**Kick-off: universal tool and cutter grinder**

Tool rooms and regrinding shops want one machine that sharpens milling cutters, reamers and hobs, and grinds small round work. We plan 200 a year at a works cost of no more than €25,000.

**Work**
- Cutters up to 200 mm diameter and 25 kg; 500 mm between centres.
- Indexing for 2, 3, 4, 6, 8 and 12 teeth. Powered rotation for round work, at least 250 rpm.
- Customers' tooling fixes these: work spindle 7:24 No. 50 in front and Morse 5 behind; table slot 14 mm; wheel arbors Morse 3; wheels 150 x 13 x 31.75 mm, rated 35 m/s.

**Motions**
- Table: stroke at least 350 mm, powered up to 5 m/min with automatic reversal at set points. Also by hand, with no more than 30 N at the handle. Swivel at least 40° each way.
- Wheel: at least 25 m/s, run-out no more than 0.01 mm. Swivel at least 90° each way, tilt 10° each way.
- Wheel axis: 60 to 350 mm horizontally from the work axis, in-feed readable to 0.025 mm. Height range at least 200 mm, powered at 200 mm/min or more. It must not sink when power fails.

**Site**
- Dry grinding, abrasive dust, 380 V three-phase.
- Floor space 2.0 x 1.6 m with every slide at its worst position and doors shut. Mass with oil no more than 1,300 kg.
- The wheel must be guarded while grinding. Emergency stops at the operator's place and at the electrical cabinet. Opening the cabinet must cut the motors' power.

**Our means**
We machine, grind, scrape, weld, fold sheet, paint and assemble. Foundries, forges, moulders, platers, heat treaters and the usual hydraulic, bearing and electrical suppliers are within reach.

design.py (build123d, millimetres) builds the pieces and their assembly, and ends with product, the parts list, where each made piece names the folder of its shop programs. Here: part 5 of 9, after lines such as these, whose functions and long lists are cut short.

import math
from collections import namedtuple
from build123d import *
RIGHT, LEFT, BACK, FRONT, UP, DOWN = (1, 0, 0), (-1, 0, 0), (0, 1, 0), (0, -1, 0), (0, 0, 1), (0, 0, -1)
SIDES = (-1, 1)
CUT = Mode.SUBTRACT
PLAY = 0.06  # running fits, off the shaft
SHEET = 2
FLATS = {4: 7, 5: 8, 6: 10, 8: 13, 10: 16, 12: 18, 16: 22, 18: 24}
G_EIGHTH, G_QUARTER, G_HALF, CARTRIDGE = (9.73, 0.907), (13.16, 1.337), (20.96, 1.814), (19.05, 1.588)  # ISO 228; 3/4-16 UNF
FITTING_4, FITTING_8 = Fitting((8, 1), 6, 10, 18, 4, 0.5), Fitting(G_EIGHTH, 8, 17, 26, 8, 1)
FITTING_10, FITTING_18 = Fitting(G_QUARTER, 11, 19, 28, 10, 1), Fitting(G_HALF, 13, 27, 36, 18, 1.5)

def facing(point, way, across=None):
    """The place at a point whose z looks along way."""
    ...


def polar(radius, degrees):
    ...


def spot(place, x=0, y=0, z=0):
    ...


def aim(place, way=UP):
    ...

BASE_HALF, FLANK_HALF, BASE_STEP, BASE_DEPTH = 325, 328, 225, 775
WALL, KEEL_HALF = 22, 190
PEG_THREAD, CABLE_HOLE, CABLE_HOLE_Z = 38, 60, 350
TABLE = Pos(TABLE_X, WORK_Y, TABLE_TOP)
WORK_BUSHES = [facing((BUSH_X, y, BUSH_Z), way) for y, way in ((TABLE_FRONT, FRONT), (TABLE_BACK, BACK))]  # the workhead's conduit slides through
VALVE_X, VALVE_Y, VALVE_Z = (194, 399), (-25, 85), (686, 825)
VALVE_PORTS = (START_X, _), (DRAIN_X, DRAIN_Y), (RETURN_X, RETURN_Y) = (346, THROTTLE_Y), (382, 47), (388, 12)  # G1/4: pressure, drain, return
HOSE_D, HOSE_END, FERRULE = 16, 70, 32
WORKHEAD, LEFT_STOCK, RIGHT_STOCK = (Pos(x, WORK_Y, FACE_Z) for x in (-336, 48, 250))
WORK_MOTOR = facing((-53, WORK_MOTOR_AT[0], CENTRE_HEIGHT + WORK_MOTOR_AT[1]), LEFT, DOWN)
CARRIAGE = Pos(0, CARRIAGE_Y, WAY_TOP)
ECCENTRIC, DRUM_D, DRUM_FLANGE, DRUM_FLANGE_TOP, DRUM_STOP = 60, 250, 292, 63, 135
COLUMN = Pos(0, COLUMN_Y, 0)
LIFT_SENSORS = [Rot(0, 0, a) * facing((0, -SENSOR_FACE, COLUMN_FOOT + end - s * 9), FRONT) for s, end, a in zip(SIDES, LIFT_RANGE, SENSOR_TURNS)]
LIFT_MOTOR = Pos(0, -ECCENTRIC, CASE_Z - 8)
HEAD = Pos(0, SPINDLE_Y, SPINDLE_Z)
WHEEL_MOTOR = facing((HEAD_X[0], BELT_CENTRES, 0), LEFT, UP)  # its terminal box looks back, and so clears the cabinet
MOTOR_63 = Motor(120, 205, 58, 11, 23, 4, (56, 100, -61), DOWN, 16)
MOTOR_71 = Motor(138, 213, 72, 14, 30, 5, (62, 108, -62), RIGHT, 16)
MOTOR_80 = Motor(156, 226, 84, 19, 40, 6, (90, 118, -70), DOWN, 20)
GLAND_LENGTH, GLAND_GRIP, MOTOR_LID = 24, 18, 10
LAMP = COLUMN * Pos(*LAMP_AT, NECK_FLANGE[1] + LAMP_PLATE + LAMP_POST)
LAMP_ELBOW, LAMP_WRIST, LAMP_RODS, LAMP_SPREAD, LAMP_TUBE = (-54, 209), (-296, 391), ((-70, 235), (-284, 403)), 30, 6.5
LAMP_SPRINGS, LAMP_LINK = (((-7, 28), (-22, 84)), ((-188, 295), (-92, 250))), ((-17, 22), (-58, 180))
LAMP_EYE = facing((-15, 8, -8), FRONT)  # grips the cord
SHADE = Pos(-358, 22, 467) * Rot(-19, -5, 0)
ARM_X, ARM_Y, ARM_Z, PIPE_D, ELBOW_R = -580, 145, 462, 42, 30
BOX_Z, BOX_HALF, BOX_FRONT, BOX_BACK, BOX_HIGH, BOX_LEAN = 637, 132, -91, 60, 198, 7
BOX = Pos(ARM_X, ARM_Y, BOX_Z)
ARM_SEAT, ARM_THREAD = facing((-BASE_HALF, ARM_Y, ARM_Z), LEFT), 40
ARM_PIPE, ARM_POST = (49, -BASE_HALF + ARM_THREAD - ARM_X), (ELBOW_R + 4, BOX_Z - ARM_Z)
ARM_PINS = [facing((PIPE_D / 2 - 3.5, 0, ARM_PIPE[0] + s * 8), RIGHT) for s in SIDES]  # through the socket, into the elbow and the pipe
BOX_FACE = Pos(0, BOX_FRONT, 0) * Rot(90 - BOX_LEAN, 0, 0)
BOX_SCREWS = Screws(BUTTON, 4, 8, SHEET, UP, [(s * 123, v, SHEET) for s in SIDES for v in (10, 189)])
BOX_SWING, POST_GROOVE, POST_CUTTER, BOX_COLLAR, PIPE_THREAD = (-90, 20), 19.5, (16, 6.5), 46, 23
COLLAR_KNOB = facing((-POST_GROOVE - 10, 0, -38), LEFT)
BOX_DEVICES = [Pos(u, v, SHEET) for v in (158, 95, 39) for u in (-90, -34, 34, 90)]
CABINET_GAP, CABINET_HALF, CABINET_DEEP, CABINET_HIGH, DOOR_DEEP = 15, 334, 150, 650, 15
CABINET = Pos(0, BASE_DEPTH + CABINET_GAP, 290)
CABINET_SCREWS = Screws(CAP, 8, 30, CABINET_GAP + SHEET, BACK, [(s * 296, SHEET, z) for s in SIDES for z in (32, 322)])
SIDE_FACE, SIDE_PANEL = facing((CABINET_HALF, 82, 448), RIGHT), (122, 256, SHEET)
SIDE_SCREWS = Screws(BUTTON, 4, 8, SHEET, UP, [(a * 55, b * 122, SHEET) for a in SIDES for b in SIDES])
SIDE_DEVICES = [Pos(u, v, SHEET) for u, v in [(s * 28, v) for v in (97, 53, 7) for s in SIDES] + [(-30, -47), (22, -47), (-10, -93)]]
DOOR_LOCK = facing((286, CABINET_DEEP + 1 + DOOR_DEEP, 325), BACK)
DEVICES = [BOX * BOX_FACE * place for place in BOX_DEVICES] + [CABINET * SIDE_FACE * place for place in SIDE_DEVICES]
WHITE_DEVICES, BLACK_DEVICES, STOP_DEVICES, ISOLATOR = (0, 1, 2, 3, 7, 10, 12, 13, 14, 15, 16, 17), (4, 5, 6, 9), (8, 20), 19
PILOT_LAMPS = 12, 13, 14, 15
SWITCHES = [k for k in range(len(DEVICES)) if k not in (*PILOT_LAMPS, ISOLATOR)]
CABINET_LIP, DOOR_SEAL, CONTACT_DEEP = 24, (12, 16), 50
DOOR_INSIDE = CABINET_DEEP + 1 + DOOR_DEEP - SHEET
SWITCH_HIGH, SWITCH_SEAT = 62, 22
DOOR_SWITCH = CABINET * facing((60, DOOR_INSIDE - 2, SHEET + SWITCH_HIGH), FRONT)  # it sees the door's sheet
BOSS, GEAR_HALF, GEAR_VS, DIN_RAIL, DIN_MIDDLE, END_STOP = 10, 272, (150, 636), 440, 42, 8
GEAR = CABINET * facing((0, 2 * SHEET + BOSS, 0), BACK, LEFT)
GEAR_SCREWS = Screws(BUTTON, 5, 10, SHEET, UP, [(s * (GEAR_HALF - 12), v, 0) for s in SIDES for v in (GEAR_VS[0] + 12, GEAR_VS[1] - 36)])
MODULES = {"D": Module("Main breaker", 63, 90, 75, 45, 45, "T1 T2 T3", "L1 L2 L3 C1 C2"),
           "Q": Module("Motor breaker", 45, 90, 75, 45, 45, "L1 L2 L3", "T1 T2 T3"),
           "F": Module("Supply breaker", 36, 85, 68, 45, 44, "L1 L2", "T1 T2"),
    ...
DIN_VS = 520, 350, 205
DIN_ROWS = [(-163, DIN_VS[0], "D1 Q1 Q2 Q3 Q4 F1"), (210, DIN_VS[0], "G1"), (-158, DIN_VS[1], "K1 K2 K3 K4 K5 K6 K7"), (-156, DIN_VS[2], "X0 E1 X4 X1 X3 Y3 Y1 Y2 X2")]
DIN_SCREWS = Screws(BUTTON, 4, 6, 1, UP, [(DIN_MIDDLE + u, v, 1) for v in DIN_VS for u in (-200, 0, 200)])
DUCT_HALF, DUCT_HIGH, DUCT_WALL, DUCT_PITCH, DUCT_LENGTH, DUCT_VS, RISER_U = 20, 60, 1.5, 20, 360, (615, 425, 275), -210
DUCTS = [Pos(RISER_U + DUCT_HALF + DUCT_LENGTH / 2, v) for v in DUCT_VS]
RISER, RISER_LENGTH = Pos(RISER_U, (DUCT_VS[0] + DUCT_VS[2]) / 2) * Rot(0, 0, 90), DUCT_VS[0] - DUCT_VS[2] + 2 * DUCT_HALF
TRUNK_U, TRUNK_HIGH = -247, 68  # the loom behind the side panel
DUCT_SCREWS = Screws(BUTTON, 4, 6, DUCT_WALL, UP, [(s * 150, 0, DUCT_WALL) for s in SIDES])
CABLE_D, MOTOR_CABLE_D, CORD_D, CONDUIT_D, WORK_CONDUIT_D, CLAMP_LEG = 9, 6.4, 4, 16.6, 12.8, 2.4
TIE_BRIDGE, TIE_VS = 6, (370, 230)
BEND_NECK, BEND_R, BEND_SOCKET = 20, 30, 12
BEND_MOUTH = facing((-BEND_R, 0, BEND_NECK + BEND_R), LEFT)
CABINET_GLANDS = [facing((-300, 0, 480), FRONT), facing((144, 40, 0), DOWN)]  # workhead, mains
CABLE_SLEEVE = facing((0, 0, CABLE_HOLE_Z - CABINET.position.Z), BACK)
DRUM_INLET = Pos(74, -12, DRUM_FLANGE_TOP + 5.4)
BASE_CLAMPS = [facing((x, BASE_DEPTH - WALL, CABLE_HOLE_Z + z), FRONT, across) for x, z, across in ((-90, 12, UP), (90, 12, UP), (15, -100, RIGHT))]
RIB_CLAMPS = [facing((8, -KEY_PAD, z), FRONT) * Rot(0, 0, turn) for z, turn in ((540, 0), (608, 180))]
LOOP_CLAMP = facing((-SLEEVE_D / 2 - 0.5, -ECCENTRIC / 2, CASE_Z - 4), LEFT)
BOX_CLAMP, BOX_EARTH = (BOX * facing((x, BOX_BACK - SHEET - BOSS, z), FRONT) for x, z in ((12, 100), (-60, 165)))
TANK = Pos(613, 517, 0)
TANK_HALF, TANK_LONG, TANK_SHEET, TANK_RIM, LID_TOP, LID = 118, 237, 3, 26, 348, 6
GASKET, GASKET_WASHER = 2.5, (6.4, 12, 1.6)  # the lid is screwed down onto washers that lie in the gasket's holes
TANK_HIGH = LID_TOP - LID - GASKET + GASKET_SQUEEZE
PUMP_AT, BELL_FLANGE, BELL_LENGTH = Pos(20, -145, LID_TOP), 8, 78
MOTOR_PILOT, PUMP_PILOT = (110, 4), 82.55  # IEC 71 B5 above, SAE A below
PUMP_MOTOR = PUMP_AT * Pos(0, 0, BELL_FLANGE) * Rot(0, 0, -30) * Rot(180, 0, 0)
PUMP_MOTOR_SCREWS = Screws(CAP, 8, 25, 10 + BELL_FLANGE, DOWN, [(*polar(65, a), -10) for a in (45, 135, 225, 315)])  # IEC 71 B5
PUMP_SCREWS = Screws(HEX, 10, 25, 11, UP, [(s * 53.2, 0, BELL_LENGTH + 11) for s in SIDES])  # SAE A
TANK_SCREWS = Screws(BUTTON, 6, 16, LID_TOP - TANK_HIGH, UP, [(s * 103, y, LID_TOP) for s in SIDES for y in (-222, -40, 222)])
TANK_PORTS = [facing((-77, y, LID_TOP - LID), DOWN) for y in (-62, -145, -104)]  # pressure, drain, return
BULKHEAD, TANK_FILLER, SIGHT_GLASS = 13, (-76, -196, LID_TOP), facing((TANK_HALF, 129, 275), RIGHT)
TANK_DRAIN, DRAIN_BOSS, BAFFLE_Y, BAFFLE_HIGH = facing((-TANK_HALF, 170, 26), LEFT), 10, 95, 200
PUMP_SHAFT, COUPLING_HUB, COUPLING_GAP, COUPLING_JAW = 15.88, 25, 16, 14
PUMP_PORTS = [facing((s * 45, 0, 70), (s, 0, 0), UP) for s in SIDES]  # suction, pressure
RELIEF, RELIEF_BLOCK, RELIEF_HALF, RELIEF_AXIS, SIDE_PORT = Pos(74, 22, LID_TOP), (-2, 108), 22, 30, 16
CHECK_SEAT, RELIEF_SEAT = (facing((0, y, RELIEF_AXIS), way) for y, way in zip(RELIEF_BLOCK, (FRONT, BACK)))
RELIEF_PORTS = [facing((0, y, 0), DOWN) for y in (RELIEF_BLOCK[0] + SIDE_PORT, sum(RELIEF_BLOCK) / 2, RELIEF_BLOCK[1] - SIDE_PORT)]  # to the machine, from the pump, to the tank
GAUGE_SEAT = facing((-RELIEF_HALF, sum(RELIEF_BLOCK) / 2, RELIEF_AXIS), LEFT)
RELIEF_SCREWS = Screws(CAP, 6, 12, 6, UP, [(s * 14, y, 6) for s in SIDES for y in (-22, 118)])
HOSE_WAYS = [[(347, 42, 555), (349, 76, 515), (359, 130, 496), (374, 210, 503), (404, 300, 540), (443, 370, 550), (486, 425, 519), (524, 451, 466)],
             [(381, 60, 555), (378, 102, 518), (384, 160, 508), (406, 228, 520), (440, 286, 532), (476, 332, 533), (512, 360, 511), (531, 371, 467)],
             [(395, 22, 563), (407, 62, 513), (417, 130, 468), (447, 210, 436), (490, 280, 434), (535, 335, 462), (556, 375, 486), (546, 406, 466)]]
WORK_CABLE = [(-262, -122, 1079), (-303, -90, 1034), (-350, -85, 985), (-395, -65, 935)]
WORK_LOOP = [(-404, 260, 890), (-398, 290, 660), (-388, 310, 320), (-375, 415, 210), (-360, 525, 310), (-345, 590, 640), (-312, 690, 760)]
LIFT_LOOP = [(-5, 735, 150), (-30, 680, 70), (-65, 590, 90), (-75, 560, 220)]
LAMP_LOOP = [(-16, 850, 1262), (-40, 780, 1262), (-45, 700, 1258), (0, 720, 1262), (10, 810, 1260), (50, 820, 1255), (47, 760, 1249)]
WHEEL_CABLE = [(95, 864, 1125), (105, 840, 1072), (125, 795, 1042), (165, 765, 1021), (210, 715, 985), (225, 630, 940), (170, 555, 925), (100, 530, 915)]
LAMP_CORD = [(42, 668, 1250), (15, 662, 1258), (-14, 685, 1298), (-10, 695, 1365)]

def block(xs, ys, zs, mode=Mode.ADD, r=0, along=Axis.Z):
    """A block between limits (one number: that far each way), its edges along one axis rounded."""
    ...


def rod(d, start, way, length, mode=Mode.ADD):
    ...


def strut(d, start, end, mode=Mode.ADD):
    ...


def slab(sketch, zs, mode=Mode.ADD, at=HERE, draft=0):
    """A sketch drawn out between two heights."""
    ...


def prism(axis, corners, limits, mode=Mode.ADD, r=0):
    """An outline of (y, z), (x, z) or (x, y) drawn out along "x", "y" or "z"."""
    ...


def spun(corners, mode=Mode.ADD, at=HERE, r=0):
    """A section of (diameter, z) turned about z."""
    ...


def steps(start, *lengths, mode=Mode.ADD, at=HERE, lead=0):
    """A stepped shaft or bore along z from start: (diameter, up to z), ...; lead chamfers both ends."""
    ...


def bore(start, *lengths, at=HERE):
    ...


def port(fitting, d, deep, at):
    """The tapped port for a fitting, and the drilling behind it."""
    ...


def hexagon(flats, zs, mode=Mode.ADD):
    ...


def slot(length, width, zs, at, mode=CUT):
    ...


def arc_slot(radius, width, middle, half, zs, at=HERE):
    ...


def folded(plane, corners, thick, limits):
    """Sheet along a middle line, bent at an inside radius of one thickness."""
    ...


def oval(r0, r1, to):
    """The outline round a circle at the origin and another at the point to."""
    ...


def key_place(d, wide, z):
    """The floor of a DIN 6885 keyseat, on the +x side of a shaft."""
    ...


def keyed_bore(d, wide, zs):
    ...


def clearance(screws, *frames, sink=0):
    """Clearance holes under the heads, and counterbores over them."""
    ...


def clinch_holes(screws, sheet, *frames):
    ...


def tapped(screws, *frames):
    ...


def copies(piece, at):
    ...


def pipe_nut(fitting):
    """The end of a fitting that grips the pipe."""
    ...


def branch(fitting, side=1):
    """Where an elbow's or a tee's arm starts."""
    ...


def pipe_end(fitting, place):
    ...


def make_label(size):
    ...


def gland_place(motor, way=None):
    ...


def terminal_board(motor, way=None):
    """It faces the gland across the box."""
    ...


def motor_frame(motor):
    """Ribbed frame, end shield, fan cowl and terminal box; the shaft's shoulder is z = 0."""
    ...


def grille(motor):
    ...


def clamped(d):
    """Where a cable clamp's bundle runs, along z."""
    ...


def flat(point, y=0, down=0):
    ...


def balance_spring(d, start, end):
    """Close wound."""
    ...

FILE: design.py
def lamp_tubes(d, mode):
    for down in (0, LAMP_SPREAD):
        strut(d, flat(LAMP_RODS[0], 0, down), flat(LAMP_RODS[1], 0, down), mode)


def make_lamp_upper_arm():
    with BuildPart() as arm:
        lamp_tubes(LAMP_TUBE, Mode.ADD)
        for s in SIDES:
            balance_spring(10, *[flat(end, s * 9) for end in LAMP_SPRINGS[1]])
        for end in LAMP_SPRINGS[1]:
            rod(13, flat(end, -15), BACK, 30)
        lamp_tubes(LAMP_TUBE - 1.5, CUT)
    return arm.part


def make_lamp_wrist():
    x, z = LAMP_RODS[1]
    with BuildPart() as wrist:
        prism("y", [(x + 10, z + 10), (x - 20, z + 8), (x - 20, z - 20), (x + 8, z - LAMP_SPREAD - 12)], 5, r=6)
        rod(20, (x - 2, -5, z - 2), FRONT, 10)  # friction knob
        rod(6, flat(LAMP_WRIST, -4), BACK, 10, CUT)
        lamp_tubes(LAMP_TUBE, CUT)
    return wrist.part


def make_lamp_shade():
    with BuildPart() as shade:
        with BuildSketch(Plane.XZ):
            with BuildLine():
                outside = Spline((21, -52), (43, -78), (61, -122), (73, -170))
                inside = Spline((20, -53.5), (41.8, -79), (59.7, -122.5), (71.6, -170))
                Line(outside @ 1, inside @ 1)
                Polyline(outside @ 0, (15.3, -52), (15.3, -53.5), inside @ 0)
            make_face()
        revolve(axis=Axis.Z)
    return shade.part


def make_lamp_holder():
    with BuildPart() as holder:
        steps(-74, (30, -52), (42, -28))
        bore(-74, (26, -54))
        with Locations(SHADE.inverse()):
            strut(7, spot(SHADE, 12, 0, -40), (-312, 10, 416))
            strut(7, (-314, 10, 418), flat(LAMP_WRIST, 10))
            rod(16, flat(LAMP_WRIST, 5.1), BACK, 9)
            rod(6 - PLAY, flat(LAMP_WRIST, -3.9), BACK, 10)
    return holder.part


def make_lamp_cap():
    with BuildPart() as cap:
        steps(-28, (44, 0))
        fillet(cap.edges().sort_by(Axis.Z)[-1], 19)
    return cap.part


def make_lamp_bulb():
    with BuildPart() as bulb:
        spun([(0, -54), (26, -54), (26, -80), (36, -102), (0, -102)])
        with Locations((0, 0, -116)):
            Sphere(25)
    return bulb.part

# ---------------------------------------------------------------- Button box and cabinet

def arm_pin_holes(frame):
    """They are drilled through with the post set upright."""
    with Locations(*[frame * pin for pin in ARM_PINS]):
        bore(-1, (4, 9))


def make_arm_pipe():
    length = ARM_PIPE[1] - ARM_PIPE[0]
    with BuildPart() as pipe:
        steps(0, (PIPE_D, length), lead=1)
        bore(0, (PIPE_D - 7, length))
        arm_pin_holes(Pos(0, 0, -ARM_PIPE[0]))
    return pipe.part


def post_groove():
    """The tip of the collar's knob runs in it: the cutter's radius, middle and half angle, and the heights."""
    (cutter, wide), z = POST_CUTTER, ARM_POST[1] - ARM_POST[0] + COLLAR_KNOB.position.Z
    return POST_GROOVE + cutter / 2, 180 + sum(BOX_SWING) / 2, (BOX_SWING[1] - BOX_SWING[0]) / 2 + 3.5, (z - wide / 2, z + wide / 2)


def make_arm_post():
    length, (radius, middle, half, zs) = ARM_POST[1] - ARM_POST[0], post_groove()
    with BuildPart() as post:
        steps(0, (PIPE_D, length), lead=1)
        bore(0, (PIPE_D - 10, length))
        arc_slot(radius, POST_CUTTER[0], middle, half, zs)
    return post.part


def make_arm_socket():
    with BuildPart() as socket:
        steps(0, (51, 32), lead=2)
        bore(0, (PIPE_D, 32))
        arm_pin_holes(Pos(0, 0, -ARM_POST[0]))
    return socket.part


def make_arm_elbow():
    with BuildPart() as elbow:
        with BuildSketch(Plane.XY.offset(ELBOW_R)):
            Circle(23.5)
            Circle(18, mode=CUT)
        revolve(axis=Axis((ELBOW_R, 0, ELBOW_R), FRONT), revolution_arc=90)
        spun([(35, ELBOW_R), (48, ELBOW_R), (48, 44), (51, 46), (51, 54), (PIPE_D, 54), (PIPE_D, ARM_POST[0]), (35, ARM_POST[0])])
        spun([(35, ELBOW_R), (48, ELBOW_R), (48, 34), (PIPE_D, 34), (PIPE_D, ARM_PIPE[0]), (35, ARM_PIPE[0])], at=facing((0, 0, 0), RIGHT))
        arm_pin_holes(facing((0, 0, 0), RIGHT))
    return elbow.part


def make_box_collar():
    with BuildPart() as collar:
        steps(-BOX_COLLAR, (55, 0), lead=1)
        bore(-BOX_COLLAR, (PIPE_D + 0.4, 0))
        bore(-10, (6, 0), at=COLLAR_KNOB)
    return collar.part


def box_front(z, inset):
    return BOX_FRONT + z * math.tan(math.radians(BOX_LEAN)) + inset / math.cos(math.radians(BOX_LEAN)), z


def make_box_shell():
    half = SHEET / 2
    with BuildPart() as shell:
        folded(Plane.YZ, [box_front(18, half), box_front(half, half), (BOX_BACK - half, half), (BOX_BACK - half, BOX_HIGH - half), box_front(BOX_HIGH - half, half), box_front(BOX_HIGH - 18, half)], SHEET, BOX_HALF - SHEET)
        bore(0, (PIPE_D - 8, SHEET))
        clinch_holes(BOX_SCREWS, SHEET, BOX_FACE)
    return shell.part


def make_box_end():
    with BuildPart() as end:
        prism("x", [box_front(0, 0), (BOX_BACK, 0), (BOX_BACK, BOX_HIGH), box_front(BOX_HIGH, 0)], SHEET / 2, r=2 * SHEET)
    return end.part


def make_box_panel():
    with BuildPart() as panel:
        block(BOX_HALF, (1, BOX_HIGH), (0, SHEET), r=3)
        with Locations(*BOX_DEVICES):
            bore(-SHEET, (22.3, 0))  # 22 hole
        clearance(BOX_SCREWS)
    return panel.part


def make_button_bezel():
    with BuildPart() as bezel:
        spun([(0, -14), (22, -14), (22, 0), (29.5, 0), (29.5, 8), (26, 11), (22, 11), (22, 4), (0, 4)])
    return bezel.part


def make_button_cap(high):
    with BuildPart() as cap:
        steps(4, (22, high))
        fillet(cap.edges().sort_by(Axis.Z)[-1], 2)
    return cap.part


def make_selector_knob():
    with BuildPart() as knob:
        add(make_button_cap(13))
        with Locations(Rot(0, 0, 30)):
            block(3.5, 10, (11, 25), r=3)
        fillet(knob.edges().group_by(Axis.Z)[-1], 1.5)
    return knob.part


def make_contact_block(half=(15, 19)):
    with BuildPart() as contacts:
        steps(-18, (29, -SHEET))
        block(*half, (-CONTACT_DEEP, -16), r=2)
        bore(-15, (22, 0))
    return contacts.part


def make_stop_collar():
    with BuildPart() as collar:
        steps(-14, (22, 0), (42, 2), (29.5, 14))
    return collar.part


def make_stop_mushroom():
    with BuildPart() as head:
        spun([(0, 14), (24, 14), (24, 22), (40, 24), (40, 35), (28, 39), (0, 40)], r=1.5)
    return head.part


def make_isolator_knob():
    with BuildPart() as knob:
        steps(-14, (22, 0), (40, 8))
        with Locations(Rot(0, 0, -20)):
            block(6, 22, (8, 26), r=4)
    return knob.part


def make_cabinet_shell():
    x, front, back = CABINET_HALF - SHEET / 2, SHEET / 2, CABINET_DEEP - SHEET / 2
    with BuildPart() as shell:
        folded(Plane.XY, [(CABINET_LIP - x, back), (-x, back), (-x, front), (x, front), (x, back), (x - CABINET_LIP, back)], SHEET, (SHEET, CABINET_HIGH - SHEET))
        with Locations(SIDE_FACE):
            block(SIDE_PANEL[0] / 2 - 12, SIDE_PANEL[1] / 2 - 10, (-SHEET, 0), CUT, r=4)
        bore(0, (CABLE_HOLE, SHEET), at=CABLE_SLEEVE)
        bore(-SHEET, (16.2, 0), at=CABINET_GLANDS[0])
        clinch_holes(SIDE_SCREWS, SHEET, SIDE_FACE)
        clearance(CABINET_SCREWS)
    return shell.part


def make_cabinet_end():
    back = CABINET_DEEP - SHEET / 2
    with BuildPart() as end:
        block(CABINET_HALF, (0, CABINET_DEEP), (0, SHEET), r=2 * SHEET)
        block(CABINET_HALF - CABINET_LIP + 0.5, (CABINET_DEEP - 5, CABINET_DEEP), (0, SHEET), CUT)
        folded(Plane.YZ, [(back - 10, SHEET / 2), (back, SHEET / 2), (back, CABINET_LIP)], SHEET, CABINET_HALF - CABINET_LIP - 1.5)  # the door seals on this lip
    return end.part


def make_cabinet_floor():
    with BuildPart() as floor:
        add(make_cabinet_end())
        bore(-SHEET, (16.2, 0), at=CABINET_GLANDS[1])
    return floor.part


def make_cabinet_spacer():
    with BuildPart() as spacer:
        block(35, 32, (-CABINET_GAP - SHEET, -SHEET))
        bore(-20, (9, 0))
    return spacer.part


def make_side_panel():
    with BuildPart() as panel:
        add(make_label(SIDE_PANEL))
        with Locations(*SIDE_DEVICES):
            bore(-SHEET, (22.3, 0))  # 22 hole
        clearance(SIDE_SCREWS)
    return panel.part


def make_cabinet_door():
    x, near, far = CABINET_HALF - SHEET / 2, CABINET_DEEP + 1, CABINET_DEEP + 1 + DOOR_DEEP - SHEET / 2
    low, top = SHEET / 2, CABINET_HIGH - SHEET / 2
    with BuildPart() as door:
        folded(Plane.XY, [(-x, near), (-x, far), (x, far), (x, near)], SHEET, (5, CABINET_HIGH - 5))
        folded(Plane.YZ, [(near, low), (far, low), (far, top), (near, top)], SHEET, CABINET_HALF - 5)
        bore(-SHEET, (19.2, 0), at=DOOR_LOCK)
    return door.part


def make_door_seal():
    wide, thick = DOOR_SEAL
    with BuildPart() as seal:
        for inset, mode in ((9, Mode.ADD), (9 + wide, CUT)):
            block(CABINET_HALF - inset, (DOOR_INSIDE - thick, DOOR_INSIDE), (inset, CABINET_HIGH - inset), mode)
    return seal.part


def make_switch_bracket():
    leg, foot = SWITCH_SEAT + SHEET / 2, SHEET / 2 - SWITCH_HIGH
    with BuildPart() as bracket:
        folded(Plane.YZ, [(15, leg), (foot, leg), (foot, leg + 24)], SHEET, 15)
        bore(SWITCH_SEAT, (12.2, SWITCH_SEAT + SHEET))
    return bracket.part


def make_cable_sleeve():
    inside, rim, nose = CABLE_HOLE - 6, CABLE_HOLE + 8, -CABINET_GAP - 1.5
    with BuildPart() as sleeve:
        spun([(CABLE_HOLE, nose), (rim + 8, nose), (rim + 8, 0), (CABLE_HOLE + 0.2, 0), (CABLE_HOLE + 0.2, SHEET), (rim - 5, SHEET), (CABLE_HOLE - 2, 5), (inside, 5)])
    return sleeve.part


def make_hinge_pin_half():
    with BuildPart() as half:
        steps(-30, (12, 0), (7 - PLAY, 20))
        block((0, 7), (-14, -4), (-30, 0))
    return half.part


def make_hinge_eye_half():
    with BuildPart() as half:
        steps(0, (12, 30))
        prism("z", [(0, 0), (5, 0), (5, 8), (7, 8), (7, 17), (0, 17)], (0, 30))
        bore(0, (7, 22))
    return half.part


def make_lock_barrel():
    with BuildPart() as barrel:
        steps(-16, (19, 0), (23, 2.5))
        bore(-16, (13, 2.5))
    return barrel.part


def make_lock_cam():
    grip = DOOR_DEEP + 1 + SHEET
    with BuildPart() as cam:
        steps(-grip - 2.1, (13 - PLAY, 2.5))
        face = [(y, -grip - 0.1 - drop) for y, drop in ((-13, 4), (-4, 0), (4, 0), (13, 4))]  # its ramps draw the door onto the seal
        prism("x", face + [(y, z - 2) for y, z in reversed(face)], (-8, 32))
        block(1, 4, (-6, 3), CUT)
    return cam.part


# ---------------------------------------------------------------- Switchgear

def make_gear_plate():
    with BuildPart() as plate:
        block(GEAR_HALF, GEAR_VS, (-SHEET, 0), r=5)
        clearance(GEAR_SCREWS)
        tapped(DIN_SCREWS)
        tapped(DUCT_SCREWS, *DUCTS, RISER)
        with Locations(*[(GEAR_HALF - TIE_BRIDGE, v) for v in TIE_VS]):
            block((-3, 0), 3, (-SHEET, 0), CUT, r=1)  # for a cable tie
    return plate.part


def make_din_rail():
    """EN 60715, 35 x 7.5."""
    half = [(13.5, 0), (13.5, 6.5), (17.5, 6.5), (17.5, 7.5), (12.5, 7.5), (12.5, 1)]
    with BuildPart() as rail:
        prism("x", half + [(-v, z) for v, z in reversed(half)], DIN_RAIL / 2)
        clearance(DIN_SCREWS, Pos(-DIN_MIDDLE, -DIN_VS[0]))
    return rail.part


def pin_offsets(wide, pins):
    return {pin: wide * ((k + 0.5) / len(pins.split()) - 0.5) for k, pin in enumerate(pins.split())}


def module_side(module, s):
    """Where the wires leave the lower (-1) or the upper (1) terminals."""
    return facing((0, s * module.high / 2, DUCT_HIGH / 2), (0, s, 0))


def make_module(module):
    with BuildPart() as case:
        block(module.wide / 2, module.high / 2, (2, module.shoulder + 7.5))
        block(module.wide / 2, module.nose / 2, (2, module.deep + 7.5))
        block(module.wide, 16, (0, 7.5), CUT)
        block(module.wide, 17.6, (6.4, 7.5), CUT)  # rail EN 60715
        for s, pins in zip(SIDES, (module.lower, module.upper)):
            for u in pin_offsets(module.wide, pins).values():
                rod(4.5, (u, s * (module.high / 2 - 4), module.shoulder + 7.5), DOWN, 4, CUT)  # the terminal's screw
        if "breaker" in module.name:
            block(module.wide / 2 - 6, (2, 9), (module.deep + 7.5, module.deep + 16), r=2)
    return case.part


def switchgear():
    """Each device by its tag: (copy, module, place)."""
    found = {}
    for u, v, tags in DIN_ROWS:
        for tag in tags.split():
            module = MODULES[tag[0]]
            found[tag] = f"{module.name}-{1 + sum(other[0] == tag[0] for other in found)}", module, GEAR * Pos(u + module.wide / 2, v)
            u += module.wide
    return found


def railed(letter):
    return copies(make_module(MODULES[letter]), [place for tag, (_, _, place) in switchgear().items() if tag[0] == letter])


def make_duct(length, tees=()):
    """Its fingers are broken out at the tees."""
    x, inside, top = DUCT_HALF, DUCT_HALF - DUCT_WALL, DUCT_HIGH - DUCT_WALL
    half = [(x, 0), (x, top - 7), (x - 2, top - 5), (x - 2, top - 3), (inside, top - 3), (inside, top), (x - 3.2, top), (x - 3.2, top - 6), (inside, top - 8), (inside, DUCT_WALL)]
    with BuildPart() as duct:
        prism("x", half + [(-v, z) for v, z in reversed(half)], length / 2)
        with GridLocations(DUCT_PITCH, 0, length // DUCT_PITCH - 1, 1):
            block(6, x, (10, top), CUT)
        for u in tees:
            block((u - 22, u + 22), x, (10, top), CUT)
        clearance(DUCT_SCREWS)
    return duct.part


def make_duct_lid(length):
    x, inside, top = DUCT_HALF, DUCT_HALF - DUCT_WALL, DUCT_HIGH - DUCT_WALL
    half = [(x, DUCT_HIGH), (x, top - 5), (inside + 0.2, top - 5), (x - 2, top - 3), (inside, top - 3), (inside, top)]
    with BuildPart() as lid:
        prism("x", half + [(-v, z) for v, z in reversed(half)], length / 2)
    return lid.part


# ---------------------------------------------------------------- Power pack

def make_tank_trough():
    y, low, top, rim = TANK_LONG - TANK_SHEET / 2, TANK_SHEET / 2, TANK_HIGH - TANK_SHEET / 2, TANK_LONG - TANK_RIM
    with BuildPart() as trough:
        folded(Plane.YZ, [(-rim, top), (-y, top), (-y, low), (y, low), (y, top), (rim, top)], TANK_SHEET, TANK_HALF - TANK_SHEET)
        clinch_holes(TANK_SCREWS, TANK_SHEET)
    return trough.part


def make_tank_side(side):
    x, top, rim = side * (TANK_HALF - TANK_SHEET / 2), TANK_HIGH - TANK_SHEET / 2, TANK_LONG - TANK_RIM - 0.5
    with BuildPart() as wall:
        block((side * (TANK_HALF - TANK_SHEET), side * TANK_HALF), TANK_LONG, (0, TANK_HIGH), r=2 * TANK_SHEET, along=Axis.X)
        block(TANK_HALF, rim + TANK_SHEET, (TANK_HIGH - 3 * TANK_SHEET, TANK_HIGH), CUT)  # bend reliefs
        folded(Plane.XZ, [(x, top - 20), (x, top), (side * (TANK_HALF - TANK_RIM), top)], TANK_SHEET, rim)
        bore(-TANK_SHEET, (27.3 if side > 0 else 20.2, 0), at=SIGHT_GLASS if side > 0 else TANK_DRAIN)
        clinch_holes(TANK_SCREWS, TANK_SHEET)
    return wall.part


def make_tank_baffle():
    """Returning oil settles behind it; its cut corners let the tank drain."""
    half = TANK_HALF - TANK_SHEET - 0.5
    side = [(half - 25, TANK_SHEET), (half, TANK_SHEET + 25), (half, BAFFLE_HIGH)]
    with BuildPart() as baffle:
        prism("y", side + [(-x, z) for x, z in reversed(side)], (0, TANK_SHEET), r=2)
    return baffle.part


def make_drain_boss():
    with BuildPart() as boss:
        steps(-TANK_SHEET, (20, 0), (36, DRAIN_BOSS), lead=0.5)
        bore(-TANK_SHEET, (G_QUARTER[0], DRAIN_BOSS))
    return boss.part


def make_lid_gasket():  # closed-cell NBR
    with BuildPart() as gasket:
        block(TANK_HALF - 2, TANK_LONG - 2, (0, GASKET), r=4)
        block(TANK_HALF - TANK_RIM, TANK_LONG - TANK_RIM, (0, GASKET), CUT, r=4)
        for x, y, _ in TANK_SCREWS.seats:
            rod(GASKET_WASHER[1] + 0.5, (x, y, 0), UP, GASKET, CUT)
    return gasket.part


def make_tank_lid():
    with BuildPart() as lid:
        block(TANK_HALF, TANK_LONG, (LID_TOP - LID, LID_TOP), r=4)
        slab(bell_outline(1.5), (0, 20), CUT, PUMP_MOTOR)
        with Locations(*TANK_PORTS):
            bore(-LID, (18.5, 0))
        with Locations(*[RELIEF * mouth for mouth in RELIEF_PORTS]):
            bore(0, (24, LID))
        rod(27, TANK_FILLER, DOWN, LID, CUT)
        clearance(TANK_SCREWS)
        tapped(PUMP_MOTOR_SCREWS, PUMP_MOTOR)
        tapped(RELIEF_SCREWS, RELIEF)
    return lid.part


def make_bulkhead_fitting():
    with BuildPart() as union:
        steps(-BULKHEAD, (18, 0))
        hexagon(FLATS[18], (0, 6))
        bore(-BULKHEAD, (G_QUARTER[0], -1), (8, 6))
        add(pipe_nut(FITTING_10))
    return union.part


def pump_branch(number):
    return PUMP_MOTOR * Pos(0, 0, BELL_LENGTH) * PUMP_PORTS[number] * branch((FITTING_18, FITTING_10)[number])


def slung(start, end, z):
    """A pipe that hangs between two points."""
    return [start, (start.X, start.Y, z), (end.X, end.Y, z), end]


def pump_way():
    return slung(pipe_end(FITTING_10, pump_branch(1)), pipe_end(FITTING_10, RELIEF * RELIEF_PORTS[1]), 145)


def supply_way():
    return slung(pipe_end(FITTING_10, RELIEF * RELIEF_PORTS[0]), pipe_end(FITTING_10, TANK_PORTS[0]), 285)


def return_way():
    start = pipe_end(FITTING_10, TANK_PORTS[2])
    return slung(start, Vector(-55, BAFFLE_Y + 80, 130), 250)


def make_strainer(fitting):
    with BuildPart() as strainer:
        steps(-80, (46, 0), lead=2)
        bore(-76, (42, -4), (fitting.pipe - 2 * fitting.wall, 0))
        with PolarLocations(22, 16):
            block(3, 2, (-72, -8), CUT)  # windows for the gauze or the paper
        add(pipe_nut(fitting))
    return strainer.part


def make_handle_plate():
    with BuildPart() as plate:
        block(52, (-26, 16), (0, 2), r=4)
        rod(14, (-44, 4, 8), RIGHT, 88)
        rod(8.2, (-44, 4, 8), RIGHT, 88, CUT)
    return plate.part


def make_handle_bail():
    with BuildPart() as bail:
        with BuildLine(Plane.XY.offset(8)) as loop:
            FilletPolyline((-53, 4), (53, 4), (53, -60), (-53, -60), radius=8, close=True)
        with BuildSketch(Plane((0, 4, 8), z_dir=RIGHT)):
            Circle(4)
        sweep(path=loop.wire())
    return bail.part


def make_sight_glass():
    with BuildPart() as glass:
        steps(-9, (27, 0), (42, 7), lead=1)
        bore(5, (28, 7))
    return glass.part


def make_filler_cap():
    with BuildPart() as cap:
        steps(-10, (27, 0), (40, 12), lead=1.5)
    return cap.part


def make_pump_motor():
    with BuildPart() as motor:
        add(motor_frame(MOTOR_71))
        spun([(0, 3.5), (109.98, 3.5), (109.98, 0), (160, 0), (160, -10), (104, -10), (104, -24), (0, -24)])
        block(24, (50, 63.5), (-138, -98))  # rating plate
        bore(-60.1, (MOTOR_71.shaft + 4, -1), (60, 3.5))
        clearance(PUMP_MOTOR_SCREWS, sink=36)
        with PolarLocations(72, 4, start_angle=45):
            block(7, 9, (-46, -10), CUT)
        grille(MOTOR_71)
    return motor.part


def bell_outline(gap):
    """Drawn out to the pump's two screws."""
    with BuildSketch() as outline:
        for x, y, _ in PUMP_SCREWS.seats:
            add(oval(55.5 + gap, 13 + gap, (x, y)))
    return outline.sketch


def bell_casting(stock=0):
    foot = BELL_LENGTH + stock
    with BuildPart() as bell:
        spun([(0, -stock), (164 + 2.3 * stock, -stock), (164 + 2 * stock, BELL_FLANGE + stock), (0, BELL_FLANGE + stock)])
        extrude(Pos(0, 0, BELL_FLANGE) * bell_outline(0), foot - BELL_FLANGE, dir=UP, taper=1.2)
        spun([(0, -10), (97, -10), (94, BELL_LENGTH - 26), (77, BELL_LENGTH - 15), (75, BELL_LENGTH + 12), (0, BELL_LENGTH + 12)], CUT, r=3)
    return bell.part


def make_bell_housing():
    with BuildPart() as bell:
        add(bell_casting())
        bore(0, MOTOR_PILOT, (PUMP_PILOT, BELL_LENGTH))
        clearance(PUMP_MOTOR_SCREWS)
        tapped(PUMP_SCREWS)
    return bell.part


def make_pump():
    with BuildPart() as pump:
        steps(-6.3, (82.5, 0), (96, 11), (78, 28), (86, 110), lead=1)
        block(65, 13, (0, 11), r=10)
        bore(-7, (16, 40.1))
        clearance(PUMP_SCREWS, Pos(0, 0, -BELL_LENGTH))
        for mouth, fitting in zip(PUMP_PORTS, (FITTING_18, FITTING_10)):
            steps(-10, (34, 0), at=mouth)
            port(fitting, 8, 22, mouth)  # G1/2 suction, G1/4 pressure
    return pump.part


def make_pump_shaft():
    with BuildPart() as shaft:
        steps(-32, (PUMP_SHAFT, 40), lead=0.5)
        slot(18, 4, (0, 4), key_place(PUMP_SHAFT, 4, -20), Mode.ADD)
    return shaft.part


def coupling_jaws(count, first, zs):
    with BuildSketch() as jaws:
        with PolarLocations(0, count, start_angle=first):
            Polygon((0, 0), polar(25, -15), polar(25, 15), align=None)
        Circle(19.5, mode=Mode.INTERSECT)
    slab(jaws.sketch, zs)


def make_coupling_hub(hole, key):
    with BuildPart() as hub:
        coupling_jaws(3, 30, (0, COUPLING_JAW))
        bore(0, (22, COUPLING_JAW))
        steps(-COUPLING_HUB, (40, 0), lead=0.4)
        keyed_bore(hole - 0.02, key, (-COUPLING_HUB, 0))
    return hub.part


def make_coupling_spider():
    with BuildPart() as spider:
        coupling_jaws(6, 0, (0, COUPLING_GAP))
        steps(0, (21.6, COUPLING_GAP))
        bore(0, (16, COUPLING_GAP))
    return spider.part


def make_relief_plate():
    """The pump's oil enters between the noses of the check valve and the relief valve."""
    with BuildPart() as plate:
        block(34, (-32, 128), (0, 6), r=3)
        block(RELIEF_HALF, RELIEF_BLOCK, (6, 52), r=1)
        with Locations(CHECK_SEAT, RELIEF_SEAT):
            bore((RELIEF_BLOCK[0] - RELIEF_BLOCK[1]) / 2, (10, -29), (12.7, -19), (CARTRIDGE[0], 0))  # size 8 cartridge cavities, 3/4-16 UNF
        for mouth in RELIEF_PORTS:
            port(FITTING_10, 6, RELIEF_AXIS, mouth)
        port(FITTING_8, 3, RELIEF_HALF, GAUGE_SEAT)
        clearance(RELIEF_SCREWS)
    return plate.part


def cartridge():
    """What a size 8 valve has below its hexagon: oil passes from the nose to the side."""
    steps(-28, (12.7 - 0.02, -19), (10, -13), (CARTRIDGE[0], 0))
    bore(-28, (7, -13))


def make_relief_valve():
    """Drawn shut."""
    with BuildPart() as valve:
        cartridge()
        steps(0, (20, 52), (42, 72), lead=2)
        hexagon(24, (0, 12))
    return valve.part


def make_check_valve():
    """Drawn open."""
    with BuildPart() as valve:
        cartridge()
        hexagon(22, (0, 8))
        rod(5.5, (0, -6, -SIDE_PORT), BACK, 12, CUT)
    return valve.part


def make_gauge():
    with BuildPart() as gauge:
        steps(-FITTING_8.stud, (G_EIGHTH[0], 0), (10, 15), (41, 38), lead=0.5)
        hexagon(14, (0, 10))
        bore(36, (37, 38))
    return gauge.part


def make_hose_end():
    with BuildPart() as fitting:
        steps(-10, (G_QUARTER[0], 0), (14, 30), (20, HOSE_END), lead=0.8)
        hexagon(19, (0, 8))
        hexagon(19, (12, 27))
        bore(-10, (7, HOSE_END - FERRULE), (HOSE_D - 0.4, HOSE_END))
    return fitting.part


def make_hose(number):
    start, end = (*VALVE_PORTS[number], VALVE_Z[0] - HOSE_END), spot(TANK * TANK_PORTS[number], z=-BULKHEAD - HOSE_END)
    with BuildPart() as hose:
        with BuildLine() as way:
            first = Line(Vector(start) + (0, 0, FERRULE), start)
            Spline(start, *HOSE_WAYS[number], end, tangents=(DOWN, DOWN))
            last = Line(end, Vector(end) - (0, 0, FERRULE))
        with BuildSketch(Plane(first @ 0), Plane(last @ 1)) as mouths:
            Circle(HOSE_D / 2)
            Circle(4, mode=CUT)
        walls = [face for circle in mouths.sketch.faces().sort_by(Axis.Z)[-1].wires() for face in Shell.sweep(circle, way.wire()).faces()]
        add(Solid(Shell([*walls, *mouths.sketch.faces()])))
    return hose.part


# ---------------------------------------------------------------- Wiring

POWER, CONTROL, LIGHT, EARTH = "1.5 mm2 black flex 600 V", "0.5 mm2 blue flex", "0.75 mm2 blue flex 600 V", "1.5 mm2 green-yellow flex"
PHASES, CORES = "UVW", {"U": "brown", "V": "black", "W": "grey", "PE": "green-yellow"}
AMPS = 5, 2.5, 0.6, 0.4, 1.1  # mains; wheel, work, lift and pump motor


def wire_end(on, place, by, pins="", wide=0):
    """The wires leave along the place's z; the pins stand along its x."""
    row = {"pins": {pin: spot(place, u) for pin, u in pin_offsets(wide, pins).items()}} if pins else {}
    return {"on": on, "by": by, "at": spot(place), "out": aim(place), **row}


def rail_ends(tags, sides=SIDES):
    return {tag + "ba"[s > 0]: wire_end(copy, place * module_side(module, s), "ferrule", module.upper if s > 0 else module.lower, module.wide)
            for tag in tags.split() for copy, module, place in [switchgear()[tag]] for s in sides}


def device_end(k):
    place = DEVICES[k] * facing((0, 0, -CONTACT_DEEP), DOWN)
    if k in PILOT_LAMPS:
        return wire_end(f"Pilot block-{PILOT_LAMPS.index(k) + 1}", place, "ferrule", "1 2", 16)
    return wire_end(f"Contact block-{SWITCHES.index(k) + 1}", place, "ferrule", "1 3 4 2", 24)  # 1-2 opens, 3-4 closes


def earth_end(k, place, out):
    return {"on": f"Earth screw-{k}", "by": "ring M5", "at": spot(place), "out": out, "row": aim(place)}


def motor_end(name, motor, place):
    return wire_end(f"{name} motor-1", place * terminal_board(motor), "ferrule", " ".join(CORES), 26)


def clamp_hold(by, place, d=10):
    return {"by": by, "at": spot(place * clamped(d)), "along": aim(place * clamped(d))}


def gland_hold(by, place, grip=GLAND_GRIP):
    return {"by": by, "at": spot(place, z=grip), "along": aim(place)}


def looped(terminals, size, amps, nets):
    """Each net is looped from pin to pin."""
    def pin(text):
        tag, _, name = text.partition(".")
        return next(f"{end}.{name}" for end in (tag, tag + "a", tag + "b") if end in terminals and name in terminals[end].get("pins", "1"))

    return [[net, pin(a), pin(b), size, amps] for net, text in nets.items() for a, b in zip(text.split(), text.split()[1:])]


def power_cable(k, kind, d, start, end, pins=CORES):
    return {"kind": kind, "d": d, "from": start, "to": end,
            "cores": [[core + str(k) * (core in PHASES), str(pin), core, colour, AMPS[k] * (core in PHASES)] for pin, (core, colour) in zip(pins, CORES.items())]}


def cord(start, end, nets, first, amps):
    return {"kind": "2x0.34 robot cable", "d": CORD_D, "from": start, "to": end,
            "cores": [[net, str(first + k), str(1 + k), colour, amps] for k, (net, colour) in enumerate(zip(nets.split(), ("brown", "blue")))]}


def power_wires(terminals, k, end, pins=CORES):
    return [wire for core, pin in zip(CORES, pins) for wire in looped(
        terminals, *((POWER, AMPS[k]) if core in PHASES else (EARTH, 0)), {core + str(k) * (core in PHASES): f"X{k}.{core} {end}.{pin}"})]


def loom(harness, name, start, stations, duct=None, corner=()):
    """A straight trunk from the hold start; stations: where each end branches off. A branch leaves a duct square through a slot."""
    holds, before = harness["holds"], start
    origin = Vector(corner[0] if corner else holds[start]["at"])
    points = sorted(set(stations.values()), key=lambda at: (origin - at).length)

    def dressed(first, *way, **how):
        places = [Vector((holds | harness["ends"])[p]["at"] if isinstance(p, str) else p) for p in (first, *way)]
        harness["runs"].append({"via": [first, round(sum((b - a).length for a, b in zip(places, places[1:]))) + 1 - 3 * len(way[1:]), *way], "dressed": True, **how})

    for k, at in enumerate(points, 1):
        branches = [[*[tuple(Vector(at) - Vector(harness["ends"][end]["out"]) * (DUCT_HALF + 6))] * bool(duct), end] for end in stations if stations[end] == at]
        if at == points[-1] and len(branches) == 1:
            dressed(before, at, *branches[0])
            continue
        holds[f"{name}{k}"] = {"at": at, "along": tuple((Vector(points[-1]) - origin).normalized())}
        dressed(before, *corner, f"{name}{k}", **({"in": "Riser duct-1" if corner else duct} if duct else {}))
        before, corner = f"{name}{k}", ()
        for way in branches:
            dressed(before, *way)


def panel_harness():
    isolator = {"Q0" + "ba"[s > 0]: wire_end("Isolator-1", DEVICES[ISOLATOR] * facing((0, s * 13, -CONTACT_DEEP), DOWN), "ferrule", pins, 33)
                for s, pins in zip(SIDES, ("L1 L2 L3", "T1 T2 T3"))}
    side = {**{f"H{n}": device_end(k) for n, k in enumerate(PILOT_LAMPS, 1)}, **{f"S{n}": device_end(k) for n, k in enumerate(SWITCHES, 1) if k >= len(BOX_DEVICES)}, **isolator}
    rails = {**rail_ends(" ".join(tags for _, _, tags in DIN_ROWS[:-1])), **rail_ends(DIN_ROWS[-1][2], [1])}
    terminals = {**rails, **side}
    wires = [wire for n, phase in enumerate(PHASES, 1) for wire in (
        *looped(terminals, POWER, AMPS[0], {f"{phase}0": f"X0.{phase} Q0.L{n}", f"L0{n}": f"Q0.T{n} D1.L{n}" + f" F1.L{n}" * (n < 3),
                                            f"L{n}": f"D1.T{n} Q1.L{n} Q2.L{n} Q3.L{n} Q4.L{n}"}),
        *looped(terminals, POWER, AMPS[4], {f"L4{n}": f"Q4.T{n} K7.L{n}", f"{phase}4": f"K7.T{n} X4.{phase}"}),
        *[wire for k in (1, 2, 3) for wire in looped(terminals, POWER, AMPS[k], {  # the second contactor of each pair crosses two phases
            f"L{k}{n}": f"Q{k}.T{n} K{2 * k - 1}.L{n} K{2 * k}.L{n}", f"{phase}{k}": f"K{2 * k}.T{4 - n} K{2 * k - 1}.T{n} X{k}.{phase}"})])]
    wires += looped(terminals, POWER, 0.5, {"L51": "F1.T1 G1.L1", "L52": "F1.T2 G1.L2"})
    wires += [wire for n, pin in enumerate("X0.PE X4.PE X1.PE X3.PE Y2.8 X2.PE G1.PE".split(), 1) for wire in looped(terminals, EARTH, 0, {"PE": f"E1.{n} {pin}"})]
    wires += looped(terminals, EARTH, 0, {"PE>0V": "E1.8 Y3.6"})  # an earth fault can't pull a contactor in
    wires += looped(terminals, CONTROL, 1.7, {"+24V": "Y3.7 Y1.1 G1.P S16.1 H1.1", "LAMP": "Y1.4 Y3.5", "0V": "Y3.6 G1.M K7.A2 K6.A2 K5.A2 K4.A2 K3.A2 K2.A2 K1.A2 D1.C2 H3.2 H4.2 H2.2 H1.2"})
    wires += looped(terminals, CONTROL, 0.5, {
        "DOOR": "Y3.8 D1.C1", "STOP": "S16.2 Y1.2", "READY": "Y1.3 S13.3 S14.3 H2.1",
        "HOLD1": "Y1.5 K1.13 K2.13", "WHEEL": "S15.1 K1.14 K2.14 Y1.6 H3.1 S15.3", "CW": "S15.2 K2.21", "CCW": "S15.4 K1.21",
        "HOLD3": "Y2.1 K3.13", "FORWARD": "Y2.2 K3.14 K4.21", "HOLD4": "Y2.3 K4.13", "REVERSE": "Y2.4 K4.14 K3.21",
        "UP": "Y1.7 Y3.1 S13.4", "RAISE": "Y3.2 K6.21", "DOWN": "Y1.8 Y3.3 S14.4", "LOWER": "Y3.4 K5.21",
        "HOLD7": "Y2.5 K7.13", "PUMP": "Y2.6 K7.14 K7.A1 H4.1",
        **{f"COIL{k}": f"K{k - (-1) ** k}.22 K{k}.A1" for k in range(1, 7)}})  # each coil of a pair is fed through the other's break contact
    harness = {"name": "Panel", "after": "Panel screw-8", "ends": terminals, "wires": wires,
               "holds": {"tee": {"at": spot(GEAR, RISER_U, DUCT_VS[1], DUCT_HIGH / 2), "along": UP}, "side": {"at": spot(GEAR, TRUNK_U, DUCT_VS[1] + 10, TRUNK_HIGH), "along": UP}},
               "runs": [{"via": ["tee", 64, spot(GEAR, TRUNK_U + 6, DUCT_VS[1], DUCT_HIGH / 2 + 8), "side"], "dressed": True}]}
    for k, v in enumerate(DUCT_VS, 1):
        last = RISER_U + DUCT_HALF + DUCT_LENGTH - DUCT_PITCH
        stations = {name: spot(GEAR, last - DUCT_PITCH * max(0, round((last + end["at"][0]) / DUCT_PITCH)), v, DUCT_HIGH / 2)
                    for name, end in rails.items() if abs(end["at"][2] - spot(GEAR, y=v)[2]) < DUCT_HIGH}
        loom(harness, "abc"[k - 1], "tee", stations, f"Duct-{k}", [spot(GEAR, RISER_U, v, DUCT_HIGH / 2)] * (k != 2))
    trunk = {name: spot(GEAR, TRUNK_U, round(end["at"][2] - CABINET.position.Z), TRUNK_HIGH) for name, end in side.items()}
    for name, s in (("d", 1), ("e", -1)):
        loom(harness, name, "side", {end: at for end, at in trunk.items() if s * at[2] > s * harness["holds"]["side"]["at"][2]})
    return harness


def through_wall(x, z):
    """The way through the cable sleeve, from the cabinet."""
    return [(x, CABINET.position.Y + 30, CABLE_HOLE_Z + z + 25), (x, CABINET.position.Y, CABLE_HOLE_Z + z), (x, BASE_DEPTH - WALL, CABLE_HOLE_Z + z)]


def box_harness():
    buttons = {f"S{k + 1}": device_end(k) for k in range(len(BOX_DEVICES))}
    terminals = {**rail_ends("Y1 Y2", [-1]), **buttons, "stud": earth_end(4, BOX_EARTH, RIGHT)}
    wires = looped(terminals, CONTROL, 1.7, {"+24V": "Y1.1 S12.3", "LAMP": "Y1.4 S12.4"}) + looped(terminals, EARTH, 0, {"PE": "Y2.8 stud.1"})
    wires += looped(terminals, CONTROL, 0.5, {
        "STOP": "Y1.2 S9.1", "READY": "Y1.3 S10.1 S9.2 S5.1 S6.1 S7.1 S8.3 S4.3", "UP": "Y1.7 S4.4", "DOWN": "Y1.8 S8.4",
        "HOLD1": "Y1.5 S5.2 S1.3", "WHEEL": "Y1.6 S1.4", "HOLD3": "Y2.1 S6.2 S2.3", "FORWARD": "Y2.2 S2.4",
        "HOLD4": "Y2.3 S7.2 S3.3", "REVERSE": "Y2.4 S3.4", "HOLD7": "Y2.5 S10.2 S11.3", "PUMP": "Y2.6 S11.4"})
    flank, middle = -(KEEL_HALF + FLANK_HALF) / 2 + 14, BOX_DEVICES[4].position.Y
    harness = {"name": "Buttons", "after": "Riser lid-1", "ends": terminals, "wires": wires,
               "holds": {"fork": {"at": spot(GEAR, 70, 125, DUCT_HIGH / 2), "along": (-1, 0, 1)}, "wall": clamp_hold("Cable clamp-1", BASE_CLAMPS[0]),
                         "box": clamp_hold("Cable clamp-4", BOX_CLAMP), "fan": {"at": spot(BOX * BOX_FACE, 0, middle + 30, -CONTACT_DEEP - 28), "along": DOWN}},
               "runs": [["Y1b", 55, "fork"], ["Y2b", 70, "fork"], ["box", 95, "stud"], ["box", 140, spot(BOX, 0, 25, 165), "fan"],
                        {"via": ["fork", 230, *through_wall(-17, 8), "wall", 1320, (-180, 705, CABLE_HOLE_Z), (flank, 620, CABLE_HOLE_Z + 20), (flank, BASE_STEP, ARM_Z - 10),
                                 (ARM_THREAD - BASE_HALF, ARM_Y, ARM_Z), (ARM_X + ELBOW_R, ARM_Y, ARM_Z), (ARM_X, ARM_Y, ARM_Z + ELBOW_R), spot(BOX), "box"], "cover": "braid"}]}
    for name, s in zip(("left", "right"), SIDES):
        loom(harness, name, "fan", {f"S{k}": spot(BOX * BOX_FACE, place.position.X, middle + 10, -CONTACT_DEEP - 28) for k, place in enumerate(BOX_DEVICES, 1) if s * place.position.X > 0})
    return harness

def lamp_terminals(s):
    """Two bridged pairs in the wheel motor's box."""
    return wire_end("Wheel motor-1", HEAD * WHEEL_MOTOR * terminal_board(MOTOR_80, RIGHT) * Pos(-s * 7, 0), "ferrule", "1 2", 12)


def column_harness():
    """The wires of the wheel motor and the lamp come up through the drum; the lift's leads join them below it."""
    motor, sensors = HEAD * WHEEL_MOTOR, zip(named("Lift limit switch*2, Door switch"), [*[COLUMN * sensor for sensor in LIFT_SENSORS], DOOR_SWITCH])
    terminals = {**rail_ends("X1 X3 Y3", [-1]), "wheel": motor_end("Wheel", MOTOR_80, motor), "lamp": lamp_terminals(-1),
                 "lift": wire_end("Lift motor-1", COLUMN * LIFT_MOTOR * facing((0, -45, -90), FRONT), "lead", " ".join(CORES), 6),
                 **{f"B{k}": wire_end(copy, place * Pos(0, 0, 42), "lead") for k, (copy, place) in enumerate(sensors, 1)}}
    return {"name": "Column", "after": "Riser lid-1", "ends": terminals,
            "wires": power_wires(terminals, 1, "wheel") + looped(terminals, LIGHT, 1.7, {"LAMP": "Y3.5 lamp.1", "0V": "Y3.6 lamp.2"}),
            "holds": {"fork": {"at": spot(GEAR, -8, 110, DUCT_HIGH / 2), "along": UP}, "wall": clamp_hold("Loop clamp-1", BASE_CLAMPS[2], 15),
                      "case": clamp_hold("Loop clamp-2", COLUMN * LOOP_CLAMP, 15), "rib": clamp_hold("Cable clamp-3", COLUMN * RIB_CLAMPS[0]),
                      "upper": {**clamp_hold("Cable clamp-5", COLUMN * RIB_CLAMPS[1]), "along": UP},
                      "drum": gland_hold("Conduit gland-2", CARRIAGE * DRUM_INLET), "head": gland_hold("Conduit gland-1", motor * gland_place(MOTOR_80))},
            "runs": [["X1b", 85, "fork"], ["X3b", 71, "fork"], ["Y3b", 70, "fork"], ["Y3b", 175, "B3"],
                     {"via": ["fork", 225, (0, 785, CABLE_HOLE_Z), (0, 748, 335), "wall", 590, *LIFT_LOOP, "case"], "cover": "spiral"},
                     ["case", 340, (-70, 545, 385), (-55, 470, 380), (-25, 455, 290), (0, 465, 240), "lift"], ["case", 190, (-65, 530, 395), (-25, 480, 403), "B1"],
                     {"via": ["case", 245, (-65, 540, 420), (-10, 520, 490), "rib", 76, "upper", 262, (68, 524, 700), spot(CARRIAGE * DRUM_INLET, z=-DRUM_FLANGE_TOP), "drum"],
                      "cover": "sleeve"},
                     ["rib", 156, (-4, 505, 603), (0, 482, 646), "B2"],
                     {"via": ["head", 790, *WHEEL_CABLE, "drum"], "cover": "conduit 12"}, ["head", 90, "wheel"], ["head", 70, "lamp"]],
            "cables": [power_cable(3, "4x0.75 robot cable", MOTOR_CABLE_D, "X3b", "lift"),
                       cord("Y3b", "B2", "UP RAISE", 1, 0.13), cord("Y3b", "B1", "DOWN LOWER", 3, 0.13), cord("Y3b", "B3", "+24V DOOR", 7, 0.1)]}


def lamp_harness():
    """The lamp's own cord; it goes on to the bulb inside the arm's lower tube."""
    return {"name": "Lamp", "after": "Riser lid-1", "cables": [cord("box", "arm", "LAMP 0V", 1, 1.7)],
            "ends": {"box": lamp_terminals(1), "arm": wire_end("Lamp elbow-1", LAMP * facing(flat(LAMP_RODS[0], 0, 36), DOWN), "lead")},
            "holds": {"gland": gland_hold("Lamp gland-1", HEAD * WHEEL_MOTOR * gland_place(MOTOR_80, RIGHT)), "eye": gland_hold("Lamp foot-1", LAMP * LAMP_EYE, 0)},
            "runs": [["box", 88, "gland", 560, *LAMP_LOOP, "eye", 295, *LAMP_CORD, "arm"]]}


def workhead_harness():
    """The conduit slides through the table, and draws from its loop behind the bed what the workhead's setting takes."""
    motor = WORKHEAD * WORK_MOTOR
    ties = {f"tie{k}": {"tie": "Gear plate-1", "at": spot(GEAR, GEAR_HALF - TIE_BRIDGE / 2, v, MOTOR_CABLE_D / 2), "along": UP} for k, v in enumerate(TIE_VS, 1)}
    return {"name": "Workhead", "after": "Riser lid-1", "ends": {**rail_ends("X2", [-1]), "motor": motor_end("Work", MOTOR_63, motor)},
            "holds": {"wall": gland_hold("Workhead gland-1", CABINET * CABINET_GLANDS[0]), **ties,
                      "head": gland_hold("Conduit bend-1", motor * gland_place(MOTOR_63) * BEND_MOUTH, BEND_SOCKET / 2)},
            "runs": [["motor", 107, spot(motor * gland_place(MOTOR_63), z=BEND_NECK), "head"],
                     {"via": ["head", 2060, *WORK_CABLE, *[spot(TABLE * bush) for bush in WORK_BUSHES], *WORK_LOOP, "wall"], "cover": "conduit 9"},
                     ["wall", 160, spot(GEAR, 292, 445, 24), "tie1", 142, "tie2", 295, *[spot(GEAR, *at) for at in ((262, 150, 15), (205, 95, 25), (150, 130, 30))], "X2b"]],
            "cables": [power_cable(2, "4x0.75 robot cable", MOTOR_CABLE_D, "X2b", "motor")]}
